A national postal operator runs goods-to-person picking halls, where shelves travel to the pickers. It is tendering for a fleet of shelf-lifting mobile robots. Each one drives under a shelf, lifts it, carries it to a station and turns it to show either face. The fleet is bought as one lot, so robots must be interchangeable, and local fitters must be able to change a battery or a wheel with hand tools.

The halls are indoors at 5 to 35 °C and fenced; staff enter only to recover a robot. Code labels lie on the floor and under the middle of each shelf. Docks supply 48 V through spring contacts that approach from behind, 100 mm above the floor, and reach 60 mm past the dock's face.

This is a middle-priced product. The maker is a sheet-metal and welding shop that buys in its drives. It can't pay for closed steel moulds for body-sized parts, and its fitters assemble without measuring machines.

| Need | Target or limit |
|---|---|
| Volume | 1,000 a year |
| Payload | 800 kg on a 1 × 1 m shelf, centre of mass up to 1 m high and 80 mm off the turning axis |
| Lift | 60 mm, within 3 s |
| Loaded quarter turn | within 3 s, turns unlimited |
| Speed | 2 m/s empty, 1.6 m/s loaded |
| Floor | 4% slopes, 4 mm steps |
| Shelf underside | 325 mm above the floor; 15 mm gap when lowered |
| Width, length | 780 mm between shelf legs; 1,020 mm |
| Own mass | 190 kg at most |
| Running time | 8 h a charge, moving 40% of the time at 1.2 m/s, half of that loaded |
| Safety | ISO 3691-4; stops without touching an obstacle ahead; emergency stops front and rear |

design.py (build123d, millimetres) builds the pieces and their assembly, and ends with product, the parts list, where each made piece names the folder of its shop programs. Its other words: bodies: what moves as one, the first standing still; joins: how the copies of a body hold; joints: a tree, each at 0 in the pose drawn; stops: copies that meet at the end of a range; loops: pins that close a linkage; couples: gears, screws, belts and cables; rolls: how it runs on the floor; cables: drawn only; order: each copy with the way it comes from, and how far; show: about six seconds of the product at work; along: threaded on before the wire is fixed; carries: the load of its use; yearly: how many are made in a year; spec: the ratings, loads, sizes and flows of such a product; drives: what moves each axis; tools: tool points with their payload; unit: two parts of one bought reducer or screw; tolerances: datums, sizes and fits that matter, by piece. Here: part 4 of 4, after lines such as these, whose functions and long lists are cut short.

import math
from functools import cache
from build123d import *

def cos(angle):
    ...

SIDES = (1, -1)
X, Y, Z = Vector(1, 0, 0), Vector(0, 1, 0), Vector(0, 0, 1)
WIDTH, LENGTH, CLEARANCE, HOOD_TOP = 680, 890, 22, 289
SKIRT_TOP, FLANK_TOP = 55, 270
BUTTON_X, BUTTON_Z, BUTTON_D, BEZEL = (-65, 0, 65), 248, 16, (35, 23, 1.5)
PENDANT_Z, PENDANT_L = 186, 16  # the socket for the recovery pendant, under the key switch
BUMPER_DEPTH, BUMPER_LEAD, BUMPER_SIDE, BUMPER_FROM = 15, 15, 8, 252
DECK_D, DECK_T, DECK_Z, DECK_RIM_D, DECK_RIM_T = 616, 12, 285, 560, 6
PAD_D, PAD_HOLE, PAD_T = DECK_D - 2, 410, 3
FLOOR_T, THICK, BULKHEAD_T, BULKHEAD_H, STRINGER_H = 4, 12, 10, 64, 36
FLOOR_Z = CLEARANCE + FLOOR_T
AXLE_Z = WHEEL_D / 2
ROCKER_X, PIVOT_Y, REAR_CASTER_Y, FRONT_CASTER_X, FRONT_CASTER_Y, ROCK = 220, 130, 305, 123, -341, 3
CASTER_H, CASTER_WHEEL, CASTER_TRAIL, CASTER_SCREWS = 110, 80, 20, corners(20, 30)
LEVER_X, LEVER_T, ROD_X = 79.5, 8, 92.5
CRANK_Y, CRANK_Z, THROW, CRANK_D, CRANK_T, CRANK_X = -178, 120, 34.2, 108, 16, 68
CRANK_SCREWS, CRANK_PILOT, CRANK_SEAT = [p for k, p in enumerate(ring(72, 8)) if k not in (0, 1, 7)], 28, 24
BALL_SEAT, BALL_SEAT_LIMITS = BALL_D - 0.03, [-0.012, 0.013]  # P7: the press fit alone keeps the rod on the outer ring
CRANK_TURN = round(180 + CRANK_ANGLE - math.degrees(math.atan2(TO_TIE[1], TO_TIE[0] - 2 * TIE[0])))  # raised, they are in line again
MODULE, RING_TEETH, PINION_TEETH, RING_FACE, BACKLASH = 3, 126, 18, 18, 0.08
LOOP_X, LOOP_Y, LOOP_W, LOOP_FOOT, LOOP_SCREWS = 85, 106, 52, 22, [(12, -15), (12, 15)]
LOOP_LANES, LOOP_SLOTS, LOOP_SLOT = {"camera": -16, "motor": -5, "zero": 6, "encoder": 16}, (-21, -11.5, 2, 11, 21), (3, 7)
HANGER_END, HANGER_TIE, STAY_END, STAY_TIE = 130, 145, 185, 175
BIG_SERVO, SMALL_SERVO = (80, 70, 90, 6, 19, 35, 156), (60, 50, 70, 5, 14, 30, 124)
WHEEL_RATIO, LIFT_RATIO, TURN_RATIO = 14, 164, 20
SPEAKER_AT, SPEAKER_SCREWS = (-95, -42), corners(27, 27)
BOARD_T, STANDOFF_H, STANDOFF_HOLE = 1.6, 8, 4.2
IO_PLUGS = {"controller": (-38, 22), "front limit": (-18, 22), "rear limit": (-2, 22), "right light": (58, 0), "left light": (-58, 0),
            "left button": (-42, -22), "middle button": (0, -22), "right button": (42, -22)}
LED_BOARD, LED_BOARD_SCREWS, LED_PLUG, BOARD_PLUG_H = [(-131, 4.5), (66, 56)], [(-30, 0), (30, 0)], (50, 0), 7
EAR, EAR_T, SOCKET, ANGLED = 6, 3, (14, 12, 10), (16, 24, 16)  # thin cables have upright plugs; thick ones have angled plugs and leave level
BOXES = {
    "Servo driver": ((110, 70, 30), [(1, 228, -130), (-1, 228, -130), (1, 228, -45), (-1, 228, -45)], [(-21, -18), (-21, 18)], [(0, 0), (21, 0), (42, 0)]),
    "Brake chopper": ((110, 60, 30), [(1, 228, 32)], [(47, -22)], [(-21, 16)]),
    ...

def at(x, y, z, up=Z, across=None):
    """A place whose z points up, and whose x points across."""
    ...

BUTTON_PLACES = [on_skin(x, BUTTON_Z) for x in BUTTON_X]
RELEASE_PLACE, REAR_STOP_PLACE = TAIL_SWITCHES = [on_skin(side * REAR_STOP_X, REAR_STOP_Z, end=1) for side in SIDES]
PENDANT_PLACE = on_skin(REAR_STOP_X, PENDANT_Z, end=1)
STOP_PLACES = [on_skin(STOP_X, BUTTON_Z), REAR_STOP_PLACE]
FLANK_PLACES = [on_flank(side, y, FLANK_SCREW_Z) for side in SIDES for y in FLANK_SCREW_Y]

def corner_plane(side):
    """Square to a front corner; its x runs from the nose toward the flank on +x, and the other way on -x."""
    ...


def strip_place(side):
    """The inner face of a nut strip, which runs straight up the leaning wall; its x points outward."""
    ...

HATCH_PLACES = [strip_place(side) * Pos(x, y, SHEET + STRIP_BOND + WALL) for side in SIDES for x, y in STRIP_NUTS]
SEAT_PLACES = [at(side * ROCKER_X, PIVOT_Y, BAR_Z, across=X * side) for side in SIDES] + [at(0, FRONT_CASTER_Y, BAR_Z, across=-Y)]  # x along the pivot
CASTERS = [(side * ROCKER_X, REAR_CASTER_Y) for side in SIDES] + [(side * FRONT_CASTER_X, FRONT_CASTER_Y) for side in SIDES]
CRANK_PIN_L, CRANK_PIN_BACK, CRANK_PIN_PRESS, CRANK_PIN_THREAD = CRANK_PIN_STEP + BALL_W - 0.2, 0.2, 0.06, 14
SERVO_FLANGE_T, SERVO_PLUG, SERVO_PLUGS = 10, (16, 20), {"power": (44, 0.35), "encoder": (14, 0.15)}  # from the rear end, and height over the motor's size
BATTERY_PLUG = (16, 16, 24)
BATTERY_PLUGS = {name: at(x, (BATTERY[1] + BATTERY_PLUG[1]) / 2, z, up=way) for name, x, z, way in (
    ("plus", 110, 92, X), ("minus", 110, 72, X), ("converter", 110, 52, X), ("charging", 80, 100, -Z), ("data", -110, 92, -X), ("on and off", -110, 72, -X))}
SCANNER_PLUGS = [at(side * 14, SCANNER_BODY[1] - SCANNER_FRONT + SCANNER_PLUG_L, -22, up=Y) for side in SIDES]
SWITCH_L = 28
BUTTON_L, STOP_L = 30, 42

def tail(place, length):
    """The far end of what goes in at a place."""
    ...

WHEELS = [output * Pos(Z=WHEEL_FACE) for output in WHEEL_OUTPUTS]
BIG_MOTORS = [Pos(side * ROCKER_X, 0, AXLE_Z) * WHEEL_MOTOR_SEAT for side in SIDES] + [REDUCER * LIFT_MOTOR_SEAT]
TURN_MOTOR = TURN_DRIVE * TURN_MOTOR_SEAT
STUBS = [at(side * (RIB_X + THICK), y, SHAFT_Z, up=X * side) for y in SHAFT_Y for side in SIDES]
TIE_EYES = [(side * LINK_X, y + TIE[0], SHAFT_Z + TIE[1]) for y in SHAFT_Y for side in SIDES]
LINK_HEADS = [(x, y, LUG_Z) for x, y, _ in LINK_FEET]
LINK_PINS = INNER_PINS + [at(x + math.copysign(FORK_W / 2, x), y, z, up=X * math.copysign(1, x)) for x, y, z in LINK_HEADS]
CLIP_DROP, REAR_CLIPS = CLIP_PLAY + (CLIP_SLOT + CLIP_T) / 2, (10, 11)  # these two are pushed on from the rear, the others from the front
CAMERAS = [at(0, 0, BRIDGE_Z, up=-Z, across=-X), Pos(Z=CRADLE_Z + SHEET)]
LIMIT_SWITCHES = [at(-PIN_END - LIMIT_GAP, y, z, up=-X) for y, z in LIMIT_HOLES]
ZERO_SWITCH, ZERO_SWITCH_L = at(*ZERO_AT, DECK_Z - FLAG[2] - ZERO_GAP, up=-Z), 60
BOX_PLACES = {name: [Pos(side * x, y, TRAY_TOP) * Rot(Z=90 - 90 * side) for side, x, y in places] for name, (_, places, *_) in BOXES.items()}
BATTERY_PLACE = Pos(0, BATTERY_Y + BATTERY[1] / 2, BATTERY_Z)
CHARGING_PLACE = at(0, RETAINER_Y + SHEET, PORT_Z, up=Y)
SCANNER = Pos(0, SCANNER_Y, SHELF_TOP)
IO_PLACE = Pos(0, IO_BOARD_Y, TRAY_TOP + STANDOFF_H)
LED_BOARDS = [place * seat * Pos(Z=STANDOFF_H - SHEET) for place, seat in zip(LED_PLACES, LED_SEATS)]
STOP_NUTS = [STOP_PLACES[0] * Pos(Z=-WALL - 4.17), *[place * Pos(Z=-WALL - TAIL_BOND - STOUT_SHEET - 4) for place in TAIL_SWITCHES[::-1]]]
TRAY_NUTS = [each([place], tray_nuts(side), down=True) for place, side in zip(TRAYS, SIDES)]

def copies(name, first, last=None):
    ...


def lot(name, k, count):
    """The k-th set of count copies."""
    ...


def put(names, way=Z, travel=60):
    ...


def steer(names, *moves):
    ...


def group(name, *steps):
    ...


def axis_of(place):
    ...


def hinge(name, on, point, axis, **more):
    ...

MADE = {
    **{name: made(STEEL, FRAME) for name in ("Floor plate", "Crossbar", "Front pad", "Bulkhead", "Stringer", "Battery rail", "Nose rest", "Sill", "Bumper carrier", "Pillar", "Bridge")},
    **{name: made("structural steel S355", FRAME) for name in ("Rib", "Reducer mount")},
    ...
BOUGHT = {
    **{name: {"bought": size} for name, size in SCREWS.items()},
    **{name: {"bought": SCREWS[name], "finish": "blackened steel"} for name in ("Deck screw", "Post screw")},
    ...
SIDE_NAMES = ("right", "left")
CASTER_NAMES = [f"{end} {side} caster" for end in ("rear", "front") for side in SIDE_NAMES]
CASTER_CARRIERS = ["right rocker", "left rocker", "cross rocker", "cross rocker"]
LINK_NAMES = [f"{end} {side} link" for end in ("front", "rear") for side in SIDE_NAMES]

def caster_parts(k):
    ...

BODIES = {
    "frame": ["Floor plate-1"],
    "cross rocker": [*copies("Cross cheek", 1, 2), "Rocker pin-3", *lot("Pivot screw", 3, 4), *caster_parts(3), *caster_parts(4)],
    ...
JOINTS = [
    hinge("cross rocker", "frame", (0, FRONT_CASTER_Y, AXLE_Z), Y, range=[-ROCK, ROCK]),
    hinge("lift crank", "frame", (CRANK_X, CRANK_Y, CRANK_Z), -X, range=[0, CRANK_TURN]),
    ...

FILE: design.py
for k, side in enumerate(SIDE_NAMES, 1):
    BODIES[f"{side} rocker"] = [*lot("Side cheek", k, 2), f"Drive pad-{k}", f"Rocker pin-{k}", *lot("Pivot screw", k, 4), *caster_parts(k), f"Wheel reducer-{k}", *lot("Drive dowel", k, 2),
                                *lot("Drive unit screw", k, 4), f"Servo stator-{k}", *lot("Motor screw", k, 4)]
    BODIES[f"{side} wheel"] = [f"Wheel reducer output-{k}", f"Wheel hub-{k}", f"Tyre-{k}", *lot("Wheel screw", k, 6)]
    BODIES[f"{side} rotor"] = [f"Servo rotor-{k}", f"Wheel reducer input-{k}"]
    BODIES[f"{side} tie"] = [f"Tie bar-{k}", f"Link bush-{k + 8}", f"Link bush-{k + 10}"]
    JOINTS += [hinge(f"{side} rocker", "frame", (SIDES[k - 1] * ROCKER_X, PIVOT_Y, AXLE_Z), X, range=[-ROCK, ROCK]), hinge(f"{side} wheel", f"{side} rocker", WHEELS[k - 1].position, X),
               hinge(f"{side} rotor", f"{side} rocker", BIG_MOTORS[k - 1].position, Y), hinge(f"{side} tie", "front shaft", TIE_EYES[k - 1], X)]
for k, (name, carrier, (x, y)) in enumerate(zip(CASTER_NAMES, CASTER_CARRIERS, CASTERS), 1):
    BODIES[name], BODIES[f"{name} wheels"] = [f"Caster fork-{k}"], [f"Caster wheels-{k}"]
    JOINTS += [hinge(name, carrier, (x, y, CASTER_H - 15), Z), hinge(f"{name} wheels", name, (x, y + CASTER_TRAIL, CASTER_WHEEL / 2), X)]

TRAY_NUT_NAMES = [copies("Tray nut", 1, len(TRAY_NUTS[0])), copies("Tray nut", len(TRAY_NUTS[0]) + 1, len(TRAY_NUTS[0] + TRAY_NUTS[1]))]
# MIG fillet welds; rubber is bonded with elastic adhesive. The flank rails lie on foam tape and the nut strips on elastic polyurethane, both on primed faces;
# all else that is fixed to a cover is bonded with methacrylate.
# Lugs and flank rails are bonded on a jig that stands for the frame: its pins hold them by their holes, and the shell by its four flank holes
JOINS = [
    *[[name, "Floor plate-1", "weld"] for name in ["Crossbar-1", "Front pad-1", "Reducer mount-1", "Stringer-1", *copies("Pillar", 1, 4)]
      + [f"{n}-{k}" for n in ("Rib", "Bulkhead", "Battery rail", "Nose rest", "Sill", "Bumper carrier") for k in (1, 2)]],
    *[[rib, other, "weld"] for rib in copies("Rib", 1, 2) for other in ["Crossbar-1", "Stringer-1", *copies("Bulkhead", 1, 2)]],
    ["Reducer mount-1", "Bulkhead-1", "weld"], ["Reducer mount-1", "Stringer-1", "weld"], ["Front pad-1", "Bulkhead-1", "weld"], *[[rail, "Bulkhead-2", "weld"] for rail in copies("Battery rail", 1, 2)],
    *[[cheek, f"{pad}-{k}", "weld"] for k in (1, 2) for cheek in lot("Side cheek", k, 2) for pad in ("Drive pad", "Caster pad")],
    *[[cheek, pad, "weld"] for cheek in copies("Cross cheek", 1, 2) for pad in copies("Caster pad", 3, 4)],
    *[[crank, f"Lift shaft-{k}", "weld"] for k in (1, 2) for crank in lot("Bell crank", k, 4)], ["Drive lever-1", "Lift shaft-1", "weld"],
    *[[lug, "Carriage plate-1", "weld"] for lug in copies("Carriage lug", 1, 8)], ["Pinion guard-1", "Carriage plate-1", "weld"],
    *[[bush, f"Pivot seat-{k}", "press"] for k in (1, 2, 3) for bush in lot("Seat bush", k, 2)],
    *[[bush, f"Lift shaft-{k}", "press"] for k in (1, 2) for bush in lot("Shaft bush", k, 2)],
    *[[bush, BODIES[name][0], "press"] for name in [*LINK_NAMES, "right tie", "left tie", "rod"] for bush in BODIES[name][1:]],
    *[[dowel, f"Drive pad-{k}", "press"] for k in (1, 2) for dowel in lot("Drive dowel", k, 2)],
    *[[dowel, bar, "press"] for dowel, bar in zip(copies("Seat dowel", 1, 6), 4 * ["Crossbar-1"] + 2 * ["Front pad-1"])],
    *[[f"Bridge dowel-{k}", f"Rib-{k}", "press"] for k in (1, 2)],
    *[[dowel, "Carriage plate-1", "press"] for dowel in copies("Slew dowel", 1, 2)], ["Crank pin-1", "Crank-1", "press"],
    *[[standoff, sheet, "press"] for standoff, sheet in zip(copies("Standoff", 1, 8), 4 * ["Front shelf-1"] + 2 * ["Light bracket-1"] + 2 * ["Light bracket-2"])],
    *[[nut, sheet, "press"] for sheet, nuts in (("Power tray-1", TRAY_NUT_NAMES[0]), ("Signal tray-1", TRAY_NUT_NAMES[1]), ("Camera cradle-1", copies("Cradle nut", 1, 2)),
                                                ("Front shelf-1", copies("Shelf nut", 1, 2))) for nut in nuts],
    *[[nut, f"{sheet}-{k}", "press"] for sheet, name in (("Sill", "Sill nut"), ("Nut strip", "Hatch nut")) for k in (1, 2) for nut in lot(name, k, 2)],
    *[[f"Tyre-{k}", f"Wheel hub-{k}", "overmould"] for k in (1, 2)],
    *[[f"Bumper-{k}", f"Bumper carrier-{k}", "glue"] for k in (1, 2)], ["Deck pad-1", "Deck-1", "glue"],
    *[[name, "Body shell-1", "glue"] for name in ["Right lens-1", "Left lens-1", "Tail strap-1", *copies("Nut strip", 1, 2), *copies("Rail tape", 1, 2), *copies("Tail lug", 1, 2)]],
    *[[f"Rail tape-{k}", f"Flank rail-{k}", "glue"] for k in (1, 2)],
    *[[name, cover, "glue"] for name in ["Chin strap-1", *copies("Cheek tab", 1, 2)] for cover in ("Body shell-1", "Nose panel-1")],
    *[[name, "Nose panel-1", "glue"] for name in ["Scanner recess-1", *copies("Nose lug", 1, 2), *copies("Button bezel", 1, 3)]],
]


def caster_steps(k):
    return [put([f"Caster plate-{k}", f"Caster fork-{k}", f"Caster wheels-{k}"], -Z, 130), put(lot("Caster screw", k, 4))]


def pivot_steps(k):
    """The bushed seat goes between the rocker's cheeks, and the pin through all three."""
    along, bushes = Plane(SEAT_PLACES[k - 1]).x_dir, lot("Seat bush", k, 2)
    return [group(f"seat {k}", f"Pivot seat-{k}", put(bushes[0], along, 30), put(bushes[1], -along, 30)), put(f"@seat {k}", -Z, 110),
            put(f"Rocker pin-{k}", -along, 110), put(lot("Pivot screw", k, 4), -along, 30)]


def side_rocker_steps(k):
    out, cheeks = X * SIDES[k - 1], lot("Side cheek", k, 2)
    return [group(f"rocker {k}", [f"Drive pad-{k}", f"Caster pad-{k}"], put(cheeks, Z, 170), put(lot("Drive dowel", k, 2), -Z, 30), *pivot_steps(k),
                  steer([f"Wheel reducer-{k}", f"Wheel reducer output-{k}", f"Wheel reducer input-{k}"], Z * -15, Y * -130), put(lot("Drive unit screw", k, 4)),
                  put([f"Servo stator-{k}", f"Servo rotor-{k}"], -Y), put(lot("Motor screw", k, 4), -Y, 170),
                  group(f"wheel {k}", f"Wheel hub-{k}", {"put": [f"Tyre-{k}"], "in_place": "poured"}),  # polyurethane is cast round the blasted and primed hub
                  put(f"@wheel {k}", out, 40), put(lot("Wheel screw", k, 6), out), *caster_steps(k)),
            put(f"@rocker {k}", Z, 260), put(lot("Seat screw", k, 4), Z, 170)]


def bushed(name, *bushes):
    return group(name.lower(), name, put(list(bushes), X, 25))


def pinned(k):
    return [put(f"Link pin-{k}", axis_of(LINK_PINS[k - 1]), 40), put(f"Clip-{k}", Y if k in REAR_CLIPS else -Y, 28)]


def shaft_steps(k):
    cranks, rings = lot("Bell crank", k, 4), lot("Fork ring", k, 2)
    return [f"Lift shaft-{k}", *([put("Drive lever-1", X, 70)] if k == 1 else []), *[put(name, X, 50) for name in (cranks[1], rings[0], cranks[0])],
            *[put(name, -X, 50) for name in (cranks[2], rings[1], cranks[3])],
            put(f"Shaft bush-{2 * k - 1}", X, 30), put(f"Shaft bush-{2 * k}", -X, 30)]


def button_steps(k):
    out = axis_of(BUTTON_PLACES[k - 1])
    return [put(f"Button bezel-{k}", out, 20), put(f"Button-{k}", out, 45), put(f"Button nut-{k}", -out, 45)]


def switch_steps(name, nut):
    out = axis_of(STOP_NUTS[nut - 1])
    return [put(name, out), put(f"Stop nut-{nut}", -out, 55)]


def light_steps(k):
    out = axis_of(LED_BOARDS[k - 1])
    return [group(f"light {k}", f"Light bracket-{k}", put(lot("Standoff", k + 2, 2), -out, 20), put(f"Light board-{k}", out, 20), put(lot("Board screw", k + 2, 2), out, 20)),
            put(f"@light {k}", Z, 200), put(lot("Bracket screw", k, 2), Z, 200)]


def strip_steps(k):
    out = axis_of(strip_place(SIDES[k - 1]))
    return [group(f"strip {k}", f"Nut strip-{k}", put(lot("Hatch nut", k, 2), -out, 10)), put(f"@strip {k}", -out, 30)]


def tray_steps(k):
    name = ("Power tray-1", "Signal tray-1")[k - 1]
    return [group(f"tray {k}", name, put(TRAY_NUT_NAMES[k - 1], -Z, 10)), steer(f"@tray {k}", Z * 3, X * 70 * SIDES[k - 1], Z * 100)]


BOX_COPIES = [copy for name, places in BOX_PLACES.items() for copy in copies(name, 1, len(places))]
# each weldment is reamed, tapped and coated between its last weld and the next step here
ORDER = [
    {"put": ["Floor plate-1"]}, put(["Crossbar-1", "Front pad-1"]), put(copies("Rib", 1, 2), Z, 200), put(copies("Bulkhead", 1, 2), Z, 200), put("Reducer mount-1", Z, 200),
    put(["Stringer-1", *copies("Battery rail", 1, 2)], Z, 200), put(copies("Bumper carrier", 1, 2), Z, 200), put(copies("Nose rest", 1, 2) + copies("Sill", 1, 2) + copies("Pillar", 1, 4), Z, 200),
    *[put(lot("Sill nut", k, 2), -axis_of(FLANK_PLACES[2 * k - 1]), 10) for k in (1, 2)],
    put([*copies("Seat dowel", 1, 6), *copies("Bridge dowel", 1, 2), "Speaker-1", "Loop stay-1"], Z, 200), put(copies("Speaker screw", 1, 4) + copies("Loop screw", 1, 2), Z, 200),

    steer(["Lift reducer-1", "Lift reducer output-1", "Lift reducer input-1"], X * -35, Z * 200), steer(copies("Reducer screw", 1, 3), X * -70, Z * 200),
    *[steer(f"Reducer screw-{k}", X * -110, Z * 200) for k in (4, 5, 6)],
    steer(["Servo stator-3", "Servo rotor-3"], X * -45, Z * 200), put(lot("Motor screw", 3, 4), -X, 170),
    group("crank", "Crank-1", put("Crank pin-1", -X, 40)), steer("@crank", X * 12, Z * 200), put(copies("Crank screw", 1, len(CRANK_SCREWS)), X, 35),
    group("connecting rod", "Connecting rod-1", put(["Rod bearing outer-1", "Rod bearing inner-1"], X, 25), put("Rod bush-1", X, 25)), steer("@connecting rod", X * 22, Z * 200),
    put("Crank pin washer-1", X, 20), put("Crank pin screw-1", X, 25),
    group("linkage", *shaft_steps(1), *[step for k in (1, 2) for step in (bushed(*BODIES[f"{SIDE_NAMES[k - 1]} tie"]), put(f"@tie bar-{k}", Y, 80))], *pinned(5),
          group("rear lift shaft", *shaft_steps(2)), put("@rear lift shaft", Y, 120), *pinned(6), *pinned(7),
          *[step for k, name in enumerate(LINK_NAMES, 1) for step in (bushed(*BODIES[name]), put(f"@lift link-{k}", Z, 90), *pinned(k))]),
    # the linkage is built on a fixture that holds the shafts at bore height and the links upright, and stays in it until the carriage is pinned
    put("@linkage", Z, 200),
    *[step for k, place in enumerate(STUBS, 1) for step in (put(f"Stub shaft-{k}", axis_of(place), 50), put(lot("Stub screw", k, 4), axis_of(place), 30))],
    put("Drive pin-1", -X, 68), put("Clip-12", -Y, 28), put(copies("Limit switch", 1, 2), -X, 30), put(copies("Switch nut", 1, 2), -X, 30),
    put("Cable plate-1"), put(copies("Cable plate screw", 1, 2)),
    group("bridge", "Bridge-1", put(copies("Guide bushing", 1, 2), Z, 80), put(copies("Bushing screw", 1, 8), Z, 80), put("Camera-1", -Z), put(copies("Floor camera screw", 1, 2))),
    put("@bridge", Z, 150), put(copies("Bridge screw", 1, 4), Z, 80),

    group("carriage", "Carriage plate-1", put(copies("Carriage lug", 1, 8), -Z), put("Pinion guard-1"), put(copies("Slew dowel", 1, 2), Z, 30),
          group("shelf camera", "Camera cradle-1", put(copies("Cradle nut", 1, 2), -Z, 10), put("Camera-2"), put(copies("Shelf camera screw", 1, 2), -Z, 20)), put("@shelf camera", -Z, 70), put("Camera shroud-1"), put(copies("Cradle screw", 1, 2)),
          put(copies("Guide post", 1, 2), -Z), put(copies("Post screw", 1, 2)), put("Loop hanger-1", -Z), put(copies("Loop screw", 3, 4), -Z),
          put(["Turn reducer-1", "Turn reducer output-1", "Turn reducer input-1"], -Z, 80), put(copies("Planetary screw", 1, 4), Z, 40),
          put(["Turn stator-1", "Turn rotor-1"], -Z), put(copies("Turn motor screw", 1, 4), -Z, 130), put("Zero switch-1", -Z), put("Switch nut-3", -Z, 30), put("Switch nut-4", Z, 40)),
    put("@carriage", Z, 220), *[step for k in (8, 9, 10, 11) for step in pinned(k)],

    *side_rocker_steps(1), *side_rocker_steps(2),
    group("front rocker", copies("Caster pad", 3, 4), put(copies("Cross cheek", 1, 2), -Z, 100), *pivot_steps(3), *caster_steps(3), *caster_steps(4)),
    put("@front rocker", Z, 260), put(lot("Seat screw", 3, 4), Z, 170), *light_steps(1), *light_steps(2),

    *tray_steps(1), *tray_steps(2), put(copies("Tray screw", 3, 6), Z, 90), put(copies("Hood spacer", 1, 4)), put(copies("Grommet", 1, 2), Z, 20),
    group("shelf", "Front shelf-1", put(copies("Standoff", 1, 4) + copies("Shelf nut", 1, 2), -Z, 20), put("IO board-1"), put(copies("Board screw", 1, 4))),
    put("@shelf", Z, 150), put(copies("Tray screw", 1, 2) + copies("Shelf screw", 1, 2), Z, 90),
    put(BOX_COPIES, Z, 90), put(copies("Box screw", 1, 2 * len(BOX_COPIES)), Z, 90),
    put(["Slewing inner ring-1", "Slewing geared ring-1"]), put(copies("Slew screw", 1, 8)), put("Pinion-1"), put("Pinion washer-1", Z, 30), put("Pinion screw-1", Z, 30),
    put("Battery-1", Y, 200), group("retainer", "Battery retainer-1", put("Charging block-1", Y, 30), put(copies("Contact screw", 1, 2), -Y, 30)), put("@retainer", Y, 120), put(copies("Retainer screw", 1, 2), Y),

    put("Bumper-1", -Y, 200), put("Bumper-2", Y, 200),
    group("body", "Body shell-1", put("Right lens-1", -corner_plane(1).z_dir), put("Left lens-1", -corner_plane(-1).z_dir), *strip_steps(1), *strip_steps(2),
          put("Rail tape-1", -X), put("Flank rail-1", -X), put("Rail tape-2", X), put("Flank rail-2", X),
          put("Tail strap-1", -Y), put(copies("Tail lug", 1, 2), -Y), *switch_steps("Stop button-2", 2), *switch_steps("Release switch-1", 3),
          put("Pendant socket-1", axis_of(PENDANT_PLACE)), put("Button nut-4", -axis_of(PENDANT_PLACE), 30),
          group("nose", "Nose panel-1", put("Scanner recess-1", Y), put(copies("Nose lug", 1, 2), Y), *[step for k in (1, 2, 3) for step in button_steps(k)], *switch_steps("Stop button-1", 1)),
          put("@nose", -Y, 120), put(["Chin strap-1", *copies("Cheek tab", 1, 2)], Y, 30)),
    put("@body", Z, 260), *[put(copies(f"Lug {name}", 1, 2) + copies(f"Tail {name}", 1, 2), Z, 90) for name in ("washer", "screw")],
    group("scanner", "Scanner-1", put("Scanner plate-1"), put(copies("Scanner screw", 1, 4))), put("@scanner", -Y, 150), put(copies("Scanner plate screw", 1, 2), Z, 90),
    *[put(f"Flank {name}-{k}", axis_of(place), 20) for k, place in enumerate(FLANK_PLACES, 1) for name in ("sleeve", "screw")],
    put("Battery hatch-1", Y), *[put(f"Hatch {name}-{k}", axis_of(place), 20) for k, place in enumerate(HATCH_PLACES, 1) for name in ("sleeve", "screw")],
    put("Hood-1", Z, 120), put(copies("Hood sleeve", 1, 4), Z, 30), put(copies("Hood screw", 1, 4), Z, 30),
    group("deck", "Deck-1", put("Zero flag-1", -Z, 20), put(copies("Flag screw", 1, 2), -Z, 30), put("Deck pad-1")), put("@deck"), put(copies("Deck screw", 1, 8)),
]

# ================================================================ cables
RED, POWER, MOTOR, SIGNAL, SAFETY, DATA = "#b3261e rubber", "black rubber", "#e0701a rubber", "#7d8288 rubber", "#e3b505 rubber", "#2f8f4e rubber"
BEND = 3.4  # bend radius, in diameters


def rounded(body, d, corners):
    """The points of a cable that is tied to one body: its ends, and a few along each bend."""
    corners = [Vector(corner) for corner in corners]
    ways = [(b - a).normalized() for a, b in zip(corners, corners[1:])]
    points = [(corners[0], ways[0])]
    for corner, before, after in zip(corners[1:], ways, ways[1:]):
        angle, axis = before.get_angle(after), Axis((0, 0, 0), before.cross(after))
        centre, steps = corner + (after - before).normalized() * BEND * d / cos(angle / 2), math.ceil(angle / 31)
        along = [before.rotate(axis, angle * k / steps) for k in range(steps + 1)]
        points += [(centre + way.cross(axis.direction) * BEND * d, way) for way in along]
    kept = [points[0], *[b for a, b in zip(points, points[1:]) if (b[0] - a[0]).length > 0.1], (corners[-1], ways[-1])]
    return [[body, [round(v, 4) for v in point], [round(v, 5) for v in way]] for point, way in kept]


def cable(d, finish, *corners, carried=None):
    """carried: a moving body and the corners on it; from the last of these the cable hangs in a free loop to the frame."""
    return {"d": d, "finish": finish, "through": (rounded(carried[0], d, carried[1:]) if carried else []) + rounded("frame", d, corners)}


def leave(plug, lead):
    return [plug.position, (plug * Pos(Z=lead)).position]


def enter(plug, lead):
    return leave(plug, lead)[::-1]


def socket(name, k, copy=1, aside=0):
    """The k-th upright plug of a box; two cables in one plug lie aside."""
    (_, _, height), _, sockets, _ = BOXES[name]
    return BOX_PLACES[name][copy - 1] * Pos(sockets[k - 1][0] + aside, sockets[k - 1][1], height + SOCKET[2])


def outlet(name, k, way, copy=1):
    """The k-th angled plug of a box, turned to let its cable out to the rear (Y) or the front (-Y)."""
    (_, _, height), _, _, angled = BOXES[name]
    middle = BOX_PLACES[name][copy - 1] * Pos(*angled[k - 1], height + ANGLED[2] / 2)
    return at(*(middle.position + way * ANGLED[1] / 2), up=way)


def driver(copy, name, way=None, aside=0):
    if way is None:
        return socket("Servo driver", ["encoder", "CAN"].index(name) + 1, copy, aside)
    return outlet("Servo driver", ["supply", "motor", "safety"].index(name) + 1, way, copy)


def servo_plug(place, servo, name, way):
    """Each plug can be turned to let its cable out any way."""
    z, height = SERVO_PLUGS[name]
    middle = Vector(0, servo[0] * (0.5 + height) - 7, z - servo[6])
    return place * at(*(middle + Vector(way.X * SERVO_PLUG[0] / 2, way.Y * 7, way.Z * SERVO_PLUG[1] / 2)), up=way)


def battery_plug(name):
    return BATTERY_PLACE * BATTERY_PLUGS[name] * Pos(Z=BATTERY_PLUG[2] / 2)


def io_plug(name):
    return IO_PLACE * Pos(*IO_PLUGS[name], BOARD_T + BOARD_PLUG_H)


def loop_end(side, lane, d):
    """Where a cable is tied to the stay on the frame (side 1) or to the hanger on the carriage (-1); below, it hangs free."""
    return Pos(side * (LOOP_X - d / 2), LOOP_Y + LOOP_LANES[lane], STAY_TIE if side > 0 else HANGER_TIE)


CAMERA_PLUG, LIMIT_PLUG, ZERO_PLUG = at(0, 36, 20, up=Y), at(0, -6, SWITCH_L - 5, up=-Y), at(0, 6, ZERO_SWITCH_L - 5, up=Y)
LIGHT_PLUGS = [place * at(*LED_PLUG, -BOARD_PLUG_H, up=-Z) for place in LED_BOARDS]
BUMPER_PLUGS = [Pos(11 - WIDTH / 2, way * (BUMPER_FROM + 8), SKIRT_TOP) for way in (-1, 1)]
CHARGING_PLUG = CHARGING_PLACE * at(45, 0, 6, up=X)

# Rails
#   48 V: battery (27 Ah, 80 A, 150 A for 5 s; both wheels at their peak draw 103 A), slow fuse 80 A, contactor, bus block, in 10 mm2; from the block's slow 30 A fuses
#   2 x 2.5 mm2 to each driver (20 A, 60 A for a second), and to the brake chopper, which takes the 1.6 kJ of a loaded stop whether or not the battery is connected.
#   The chopper has a slow 15 A fuse, which a shorted transistor (32 A) blows, and a thermal switch that makes the safety relay drop the contactor
#   48 V, fused in the battery: to the converter (3 A); from the charging block (30 A, 2 x 4 mm2), a way that the battery closes only on the charger
#   The left button switches the battery's outputs on and off; the battery reports to the controller, and keeps a reserve for 24 V when the drives have to stop
#   24 V, 6 A (4.6 A at most): converter to safety relay and controller. The relay feeds the drivers' logic, so that they stay awake with the contactor open, and,
#   through its delayed outputs, the four brakes. The controller feeds the IO board and the radio switch, and that the cameras through their Ethernet cables
#   3.3 V, 0.5 A: on the IO board, for its chips
#   A charge lasts 8 h of picking duty, on the move for 40% of the time at a mean 1.2 m/s, half of that loaded: 86 W for the 24 V rail (2.5 A with the brakes shut,
#   0.5 A more for each one open), 50 W for the wheels and 8 W for lift and turntable, 1150 of 1296 Wh. On harder duty the robot docks between jobs
# Motors, each with a cable for phases (2.5 mm2) and brake and one for its absolute encoder: right wheel on driver 1, left wheel on 2, turntable on 3, lift on 4
#   CAN runs from the controller through drivers 4, 2, 1 and 3, and apart from that to the IO board
#   With a shelf aboard the controller keeps to 1.8 m/s and 0.5 m/s2; it reverses at 0.15 m/s, and turns on the spot at 30 degrees a second, which the bumpers' stroke can stop
#   On a descent it keeps to 0.9 m/s with a shelf aboard. If it halts at a step, it backs off by 200 and takes the step at 0.3 m/s
# Safety relay: both stop buttons, both bumpers, the gate stop and the scanner's protective field, which grows with the speed (1.5 m at 0.9 m/s); the scanner's warning field goes by Ethernet to
#   the controller, which slows down first. A cable of its own takes quick stop, two-channel safe torque off, logic and brake supply to each driver and the
#   safe speed signal back. At a trip the motors brake at 1 m/s2, or, going ahead with a shelf aboard, at 0.75 and on a descent at 0.36; at standstill, or after 2.5 s, the relay takes off the torque, closes the brakes and drops
#   the contactor. A welded contactor shows at its mirror contact and bars the restart
#   The gate stop comes in safe messages by Ethernet; radio switch and controller pass them on unread, and the relay trips if it misses them for 0.5 s. The reset at the gate comes the same way, and clears this stop alone
#   Its 32 inputs: stop buttons 4, bumpers 4, scanner 2, safe speed 8, key switch 4, enabling switch 2, mirror contact, chopper's thermal switch and reset 1 each; 5 spare
#   The middle button only resets the relay, and mutes nothing. The key switch in the tail chooses, on two channels each, recovery or free wheel brakes for pushing.
#   In recovery the robot creeps off a bumper or out of the field, and lowers its shelf, only from a service pendant on a 3 m lead, plugged in under the key switch,
#   while its two-channel, three-position enabling switch is held; the gate stop then yields for this robot alone, the lift's crank keeps to 15 degrees a second, and the stop buttons stay in force. For a crane, eye bolts take the place of four deck screws
# IO board: three buttons with their lamps, the lift's two limit switches, both lights. Controller: turntable's zero switch, speaker. Radio switch: both cameras, scanner
# A cable holds all the cores of its link and ends in keyed plugs, at the covers' switches too. Ties gather the runs and hold them to trays, cable plate and
# carriage; they aren't drawn
CABLES = [
    cable(7, RED, *leave(battery_plug("plus"), 11), (159, 374, 160), *enter(outlet("Fuse", 2, Y), 14)),  # battery plus to fuse
    cable(7, RED, outlet("Fuse", 1, -Y).position, outlet("Contactor", 2, Y).position),  # fuse to contactor
    cable(7, RED, *leave(outlet("Contactor", 1, -Y), 5), *enter(outlet("Bus block", 6, Y), 5)),  # contactor to bus block
    cable(7, POWER, *leave(battery_plug("minus"), 22), (201, 341, 183), (208, 216, 265), *enter(outlet("Bus block", 7, Y), 9)),  # battery minus to bus block
    cable(9, POWER, outlet("Bus block", 1, -Y).position, outlet("Brake chopper", 1, Y).position),  # bus block to brake chopper
    cable(9, POWER, *leave(outlet("Bus block", 2, -Y), 2), *enter(driver(3, "supply", Y), 1)),  # bus block to driver 3
    cable(9, POWER, *leave(outlet("Bus block", 3, -Y), 41), (228, -48, 266), *enter(driver(1, "supply", Y), 24)),  # bus block to driver 1
    cable(9, POWER, *leave(outlet("Bus block", 4, -Y), 13), (244, 46, 260), (219, 19, 260), (205, -4, 246), (142, -6, 220), (72, -21, 181), (-92, -21, 181), (-152, -7, 230), (-197, -2, 240),
          *enter(driver(4, "supply", Y), 30)),  # bus block to driver 4
    cable(9, POWER, *leave(outlet("Bus block", 5, -Y), 9), (239, -59, 272), (164, -132, 245), (-26, -174, 246), (-148, -174, 253), *enter(driver(2, "supply", -Y), 30)),  # bus block to driver 2
    cable(10, POWER, *leave(CHARGING_PLUG, 35), battery_plug("charging").position),  # charging block to battery
    cable(11, MOTOR, (228, -302, 234), (228, -302, 283), *enter(driver(1, "motor", -Y), 38), carried=("right rocker", *leave(servo_plug(BIG_MOTORS[0], BIG_SERVO, "power", -Z), 3))),  # right wheel motor
    cable(11, MOTOR, (-228, -302, 234), (-228, -302, 283), *enter(driver(2, "motor", -Y), 38), carried=("left rocker", *leave(servo_plug(BIG_MOTORS[1], BIG_SERVO, "power", -Z), 3))),  # left wheel motor
    cable(11, MOTOR, *leave(servo_plug(BIG_MOTORS[2], BIG_SERVO, "power", Y), 67), (-170, -106, 254), *enter(driver(4, "motor", -Y), 30)),  # lift motor
    cable(10, MOTOR, *leave(loop_end(1, "motor", 10), 48), (112, 168, 226), (165, 160, 250), (212, 123, 264), (241, 43, 271), *enter(driver(3, "motor", Y), 17),
          carried=("lift", *leave(servo_plug(TURN_MOTOR, SMALL_SERVO, "power", Z), 30), (-50, 180, 230), *enter(loop_end(-1, "motor", 10), 85))),  # turntable motor
    cable(5, DATA, (192, -300, 150), (175, -300, 150), (168, -211, 205), *enter(driver(1, "encoder"), 51),
          carried=("right rocker", *leave(servo_plug(BIG_MOTORS[0], BIG_SERVO, "encoder", -Z), 3))),  # right wheel encoder
    cable(5, DATA, (-192, -300, 150), (-175, -300, 150), (-171, -204, 211), (-171, -184, 236), (-171, -138, 252), *enter(driver(2, "encoder"), 36),
          carried=("left rocker", *leave(servo_plug(BIG_MOTORS[1], BIG_SERVO, "encoder", -Z), 3))),  # left wheel encoder
    cable(5, DATA, *leave(servo_plug(BIG_MOTORS[2], BIG_SERVO, "encoder", -X), 24), (-180, -184, 240), (-185, -147, 254), *enter(driver(4, "encoder"), 20)),  # lift encoder
    cable(5, DATA, *leave(loop_end(1, "encoder", 5), 23), (66, 192, 178), (202, 96, 267), (199, -50, 273), *enter(driver(3, "encoder"), 8),
          carried=("lift", *leave(servo_plug(TURN_MOTOR, SMALL_SERVO, "encoder", Y), 87), (-67, 211, 206), *enter(loop_end(-1, "encoder", 5), 17))),  # turntable encoder
    cable(7, SAFETY, *leave(socket("Safety relay", 3), 42), (-190, 133, 263), (-162, 59, 239), (-1, 27, 179), (176, -89, 244), *enter(driver(1, "safety", Y), 49)),  # safety relay to driver 1
    cable(7, SAFETY, *leave(socket("Safety relay", 14), 26), (-267, -57, 262), *enter(driver(2, "safety", Y), 24)),  # safety relay to driver 2
    cable(7, SAFETY, *leave(socket("Safety relay", 1), 41), (-178, 113, 256), (-98, 58, 222), (-13, 54, 215), (47, 46, 214), (97, 44, 216), (173, -3, 224),
          *enter(driver(3, "safety", Y), 27)),  # safety relay to driver 3
    cable(7, SAFETY, *leave(socket("Safety relay", 13), 29), *enter(driver(4, "safety", Y), 6)),  # safety relay to driver 4
    cable(5, SAFETY, *leave(socket("Safety relay", 9), 12), (-182, 155, 270), (-50, 149, 205), (136, 166, 263), *enter(socket("Contactor", 1), 20)),  # safety relay to the contactor's coil and mirror contact
    cable(5, DATA, *leave(socket("Safety relay", 11), 11), *enter(socket("Controller", 3), 29)),  # safety relay to controller, Ethernet
    cable(6, SAFETY, *leave(SCANNER * SCANNER_PLUGS[1], 46), (-80, -204, 226), (-159, -100, 218), (-150, 124, 220), (-139, 172, 238), *enter(socket("Safety relay", 8), 56)),  # scanner to safety relay
    cable(4, SAFETY, *leave(tail(STOP_PLACES[0], STOP_L), 12), (-19, -235, 225), (-125, -141, 226), (-211, -33, 259), *enter(socket("Safety relay", 10), 14)),  # front stop button
    cable(4, SAFETY, *leave(tail(REAR_STOP_PLACE, STOP_L), 6), (-231, 195, 262), *enter(socket("Safety relay", 5), 14)),  # rear stop button
    cable(4, SAFETY, *leave(BUMPER_PLUGS[0], 4), (-317, -193, 203), (-322, 79, 225), *enter(socket("Safety relay", 7), 20)),  # front bumper
    cable(4, SAFETY, *leave(BUMPER_PLUGS[1], 3), (-320, 197, 229), *enter(socket("Safety relay", 6), 27)),  # rear bumper
    cable(4, SAFETY, *leave(tail(BUTTON_PLACES[1] * Pos(X=-4.5), BUTTON_L - BEZEL[2]), 78), (-156, -115, 246), (-197, 16, 246), *enter(socket("Safety relay", 12), 17)),  # middle button to safety relay, reset

    cable(4, SAFETY, *leave(tail(RELEASE_PLACE, STOP_L), 121), (21, 118, 215), (-79, 146, 195), *enter(socket("Safety relay", 4), 22)),  # release switch
    cable(5, SAFETY, *leave(tail(PENDANT_PLACE, PENDANT_L), 14), (175, 354, 203), (130, 279, 254), (21, 172, 212), (-78, 172, 179), (-136, 171, 222), *enter(socket("Safety relay", 16), 35)),  # pendant socket
    cable(4, SAFETY, *leave(socket("Brake chopper", 1), 18), (228, 72, 278), (152, 61, 233), (-24, 94, 204), (-78, 63, 204), (-140, 89, 226), *enter(socket("Safety relay", 15), 23)),  # the chopper's thermal switch
    cable(6, POWER, *leave(battery_plug("converter"), 12), (240, 292, 245), *enter(socket("Converter", 1), 28)),  # battery to converter
    cable(6, RED, *leave(socket("Converter", 2), 13), (233, 162, 280), (-52, 171, 208), *enter(socket("Safety relay", 2), 37)),  # converter to safety relay
    cable(5, RED, *leave(socket("Converter", 3), 15), (237, 186, 279), (151, 166, 253), (-40, 141, 213), (-123, 151, 219), (-170, 118, 264), *enter(socket("Controller", 1), 21)),  # converter to controller
    cable(4, RED, *leave(socket("Controller", 5), 14), (-250, 185, 266), *enter(socket("Radio switch", 5), 12)),  # controller to radio switch, supply
    cable(5, DATA, *leave(socket("Controller", 4), 19), *enter(socket("Radio switch", 4), 17)),  # controller to radio switch, Ethernet
    cable(5, DATA, *leave(SCANNER * SCANNER_PLUGS[0], 8), (-99, -197, 201), (-169, -93, 227), (-169, 40, 226), (-169, 192, 260), *enter(socket("Radio switch", 3), 19)),  # scanner to radio switch, Ethernet
    cable(5, DATA, *leave(CAMERAS[0] * CAMERA_PLUG, 28), (-13, 151, 181), (-142, 176, 263), *enter(socket("Radio switch", 2), 23)),  # floor camera
    cable(5, DATA, *leave(loop_end(1, "camera", 5), 18), (13, 77, 189), (-113, 74, 205), (-135, 89, 221), (-146, 163, 218), *enter(socket("Radio switch", 1), 40),
          carried=("lift", *leave(CAMERAS[1] * CAMERA_PLUG, 25), *enter(loop_end(-1, "camera", 5), 10))),  # shelf camera
    cable(4, SIGNAL, *leave(loop_end(1, "zero", 4), 12), (-53, 46, 206), (-59, 49, 230), (-113, 48, 229), (-247, 57, 267), *enter(socket("Controller", 6), 22),
          carried=("lift", *leave(ZERO_SWITCH * ZERO_PLUG, 93), *enter(loop_end(-1, "zero", 4), 2))),  # zero switch
    cable(4, SIGNAL, *leave(Pos(*SPEAKER_AT, FLOOR_Z + 28), 8), (-66, 27, 112), (-100, 55, 167), (-142, 42, 222), (-176, 32, 248), (-196, 29, 256), *enter(socket("Controller", 7), 26)),  # speaker
    cable(4, SIGNAL, *leave(battery_plug("data"), 18), (-141, 316, 204), (-162, 204, 245), (-215, 121, 268), *enter(socket("Controller", 2), 11)),  # battery to controller, data
    cable(4, SIGNAL, *leave(tail(BUTTON_PLACES[0] * Pos(X=-4.5), BUTTON_L - BEZEL[2]), 7), (-91, -302, 236), (-162, -117, 189), (-165, 147, 160),
          *enter(battery_plug("on and off"), 17)),  # left button to battery, on and off
    cable(4, SIGNAL, *leave(socket("Controller", 8), 14), *enter(driver(4, "CAN", aside=3), 14)),  # CAN, controller to driver 4
    cable(4, SIGNAL, *leave(driver(4, "CAN", aside=-3), 14), *enter(driver(2, "CAN", aside=3), 14)),  # CAN, driver 4 to 2
    cable(4, SIGNAL, *leave(driver(2, "CAN", aside=-3), 24), (-86, -141, 211), (111, -139, 211), *enter(driver(1, "CAN", aside=-3), 27)),  # CAN, driver 2 to 1
    cable(4, SIGNAL, *leave(driver(1, "CAN", aside=3), 16), *enter(driver(3, "CAN"), 16)),  # CAN, driver 1 to 3
    cable(5, SIGNAL, *leave(socket("Controller", 10), 12), (-285, -10, 275), (-169, -105, 246), (-136, -147, 233), *enter(io_plug("controller"), 19)),  # controller to IO board
    cable(4, SIGNAL, *leave(LIMIT_SWITCHES[1] * LIMIT_PLUG, 3), (-149, -119, 198), (-91, -195, 224), *enter(io_plug("front limit"), 17)),  # front limit switch
    cable(4, SIGNAL, *leave(LIMIT_SWITCHES[0] * LIMIT_PLUG, 7), (-169, -125, 195), *enter(io_plug("rear limit"), 19)),  # rear limit switch
    cable(4, SIGNAL, *leave(LIGHT_PLUGS[0], 11), (216, -292, 223), *enter(io_plug("right light"), 16)),  # right light
    cable(4, SIGNAL, *leave(LIGHT_PLUGS[1], 11), (-216, -292, 223), *enter(io_plug("left light"), 16)),  # left light
    cable(4, SIGNAL, *leave(tail(BUTTON_PLACES[0], BUTTON_L - BEZEL[2]), 8), *enter(io_plug("left button"), 14)),  # left button
    cable(4, SIGNAL, *leave(tail(BUTTON_PLACES[1], BUTTON_L - BEZEL[2]), 6), *enter(io_plug("middle button"), 14)),  # middle button
    cable(4, SIGNAL, *leave(tail(BUTTON_PLACES[2], BUTTON_L - BEZEL[2]), 8), *enter(io_plug("right button"), 14)),  # right button
]

PAYLOAD = 800
product = {
    "name": "Shelf-lifting warehouse robot",
    "yearly": 1000,
    "pieces": {**{name: {"folder": name.lower().replace(" ", "_"), **piece} for name, piece in MADE.items()}, **BOUGHT},
    "bodies": BODIES,
    "joins": JOINS,
    "joints": JOINTS,
    "stops": [{"joint": name, "at": way * ROCK, "between": [cheek, bar]} for way in SIDES
              for name, cheek, bar in (("right rocker", "Side cheek-1", "Crossbar-1"), ("left rocker", "Side cheek-3", "Crossbar-1"), ("cross rocker", "Cross cheek-1", "Front pad-1"))],
    "loops": [{"between": ["rod", "front shaft"], "at": [ROD_X, *TIE_EYES[0][1:]], "axis": list(X)},
              *[{"between": [f"{side} tie", "rear shaft"], "at": list(eye), "axis": list(X)} for side, eye in zip(SIDE_NAMES, TIE_EYES[2:])],
              *[{"between": [name, "lift"], "at": list(head), "axis": list(X)} for name, head in zip(LINK_NAMES, LINK_HEADS)]],
    "couples": [*[{"follows": f"{side} rotor", "drive": f"{side} wheel", "ratio": WHEEL_RATIO * SIDES[k - 1], "between": [f"Wheel reducer input-{k}", f"Wheel reducer output-{k}"], "unit": True}
                  for k, side in enumerate(SIDE_NAMES, 1)],
                {"follows": "lift rotor", "drive": "lift crank", "ratio": LIFT_RATIO, "between": ["Lift reducer input-1", "Lift reducer output-1"], "unit": True},
                {"follows": "pinion", "drive": "turntable", "ratio": -RING_TEETH / PINION_TEETH, "between": ["Pinion-1", "Slewing geared ring-1"]},
                {"follows": "turn rotor", "drive": "pinion", "ratio": TURN_RATIO, "between": ["Turn reducer input-1", "Turn reducer output-1"], "unit": True}],
    # torques: the motor's, times the ratio, less 7% in the wheel reducers, 20% in the cycloidal one, and 12% in planetary and ring together;
    # the peaks of lift crank and turntable are the limits that their drivers keep: the one for the reducer, the other for the pinion and the guides
    "drives": [*[{"joint": f"{side} wheel", "by": [f"Servo stator-{k}", f"Servo rotor-{k}"], "rated": 31, "peak": 93, "speed": 1280, "brake": True} for k, side in enumerate(SIDE_NAMES, 1)],
               {"joint": "lift crank", "by": ["Servo stator-3", "Servo rotor-3"], "rated": 313, "peak": 328, "speed": 109, "brake": True},
               {"joint": "turntable", "by": ["Turn stator-1", "Turn rotor-1"], "rated": 156, "peak": 400, "speed": 90, "brake": True}],
    "tools": [{"on": "Deck-1", "at": [0, 0, DECK_Z + DECK_T + PAD_T], "payload_kg": PAYLOAD}],
    "rolls": {"along": list(-Y), "wheels": [[f"{side} wheel", f"Tyre-{k}"] for k, side in enumerate(SIDE_NAMES, 1)] + [[f"{name} wheels", f"Caster wheels-{k}"] for k, name in enumerate(CASTER_NAMES, 1)]},
    "carries": [{"on": ["Deck pad-1"], "newtons": round(9.81 * PAYLOAD)}],
    "tolerances": {"Connecting rod": {"features": [{"at": [0, 0, THICK / 2], "size": BALL_SEAT_LIMITS}]},
                   "Crank pin": {"features": [{"at": [(CRANK_SEAT + CRANK_PIN_PRESS) / 2, 0, CRANK_T / 2], "size": "h6", "ra": 0.4}]}},
    "cables": CABLES,
    "order": ORDER,
    "show": [{"light": True, "seconds": 0.3}, {"move": {"roll": 600}, "seconds": 1.5}, {"move": {"lift crank": CRANK_TURN}, "seconds": 2}, {"move": {"turntable": 90}, "seconds": 1.2},
             {"move": {"roll": 0}, "seconds": 1.5}, {"move": {"lift crank": 0}, "seconds": 2}],
    "spec": {"size": [LENGTH + 2 * BUMPER_LEAD, WIDTH + 2 * BUMPER_SIDE, DECK_Z + DECK_T + PAD_T], "grams": 171000, "volts": 48, "run_hours": 8},
}
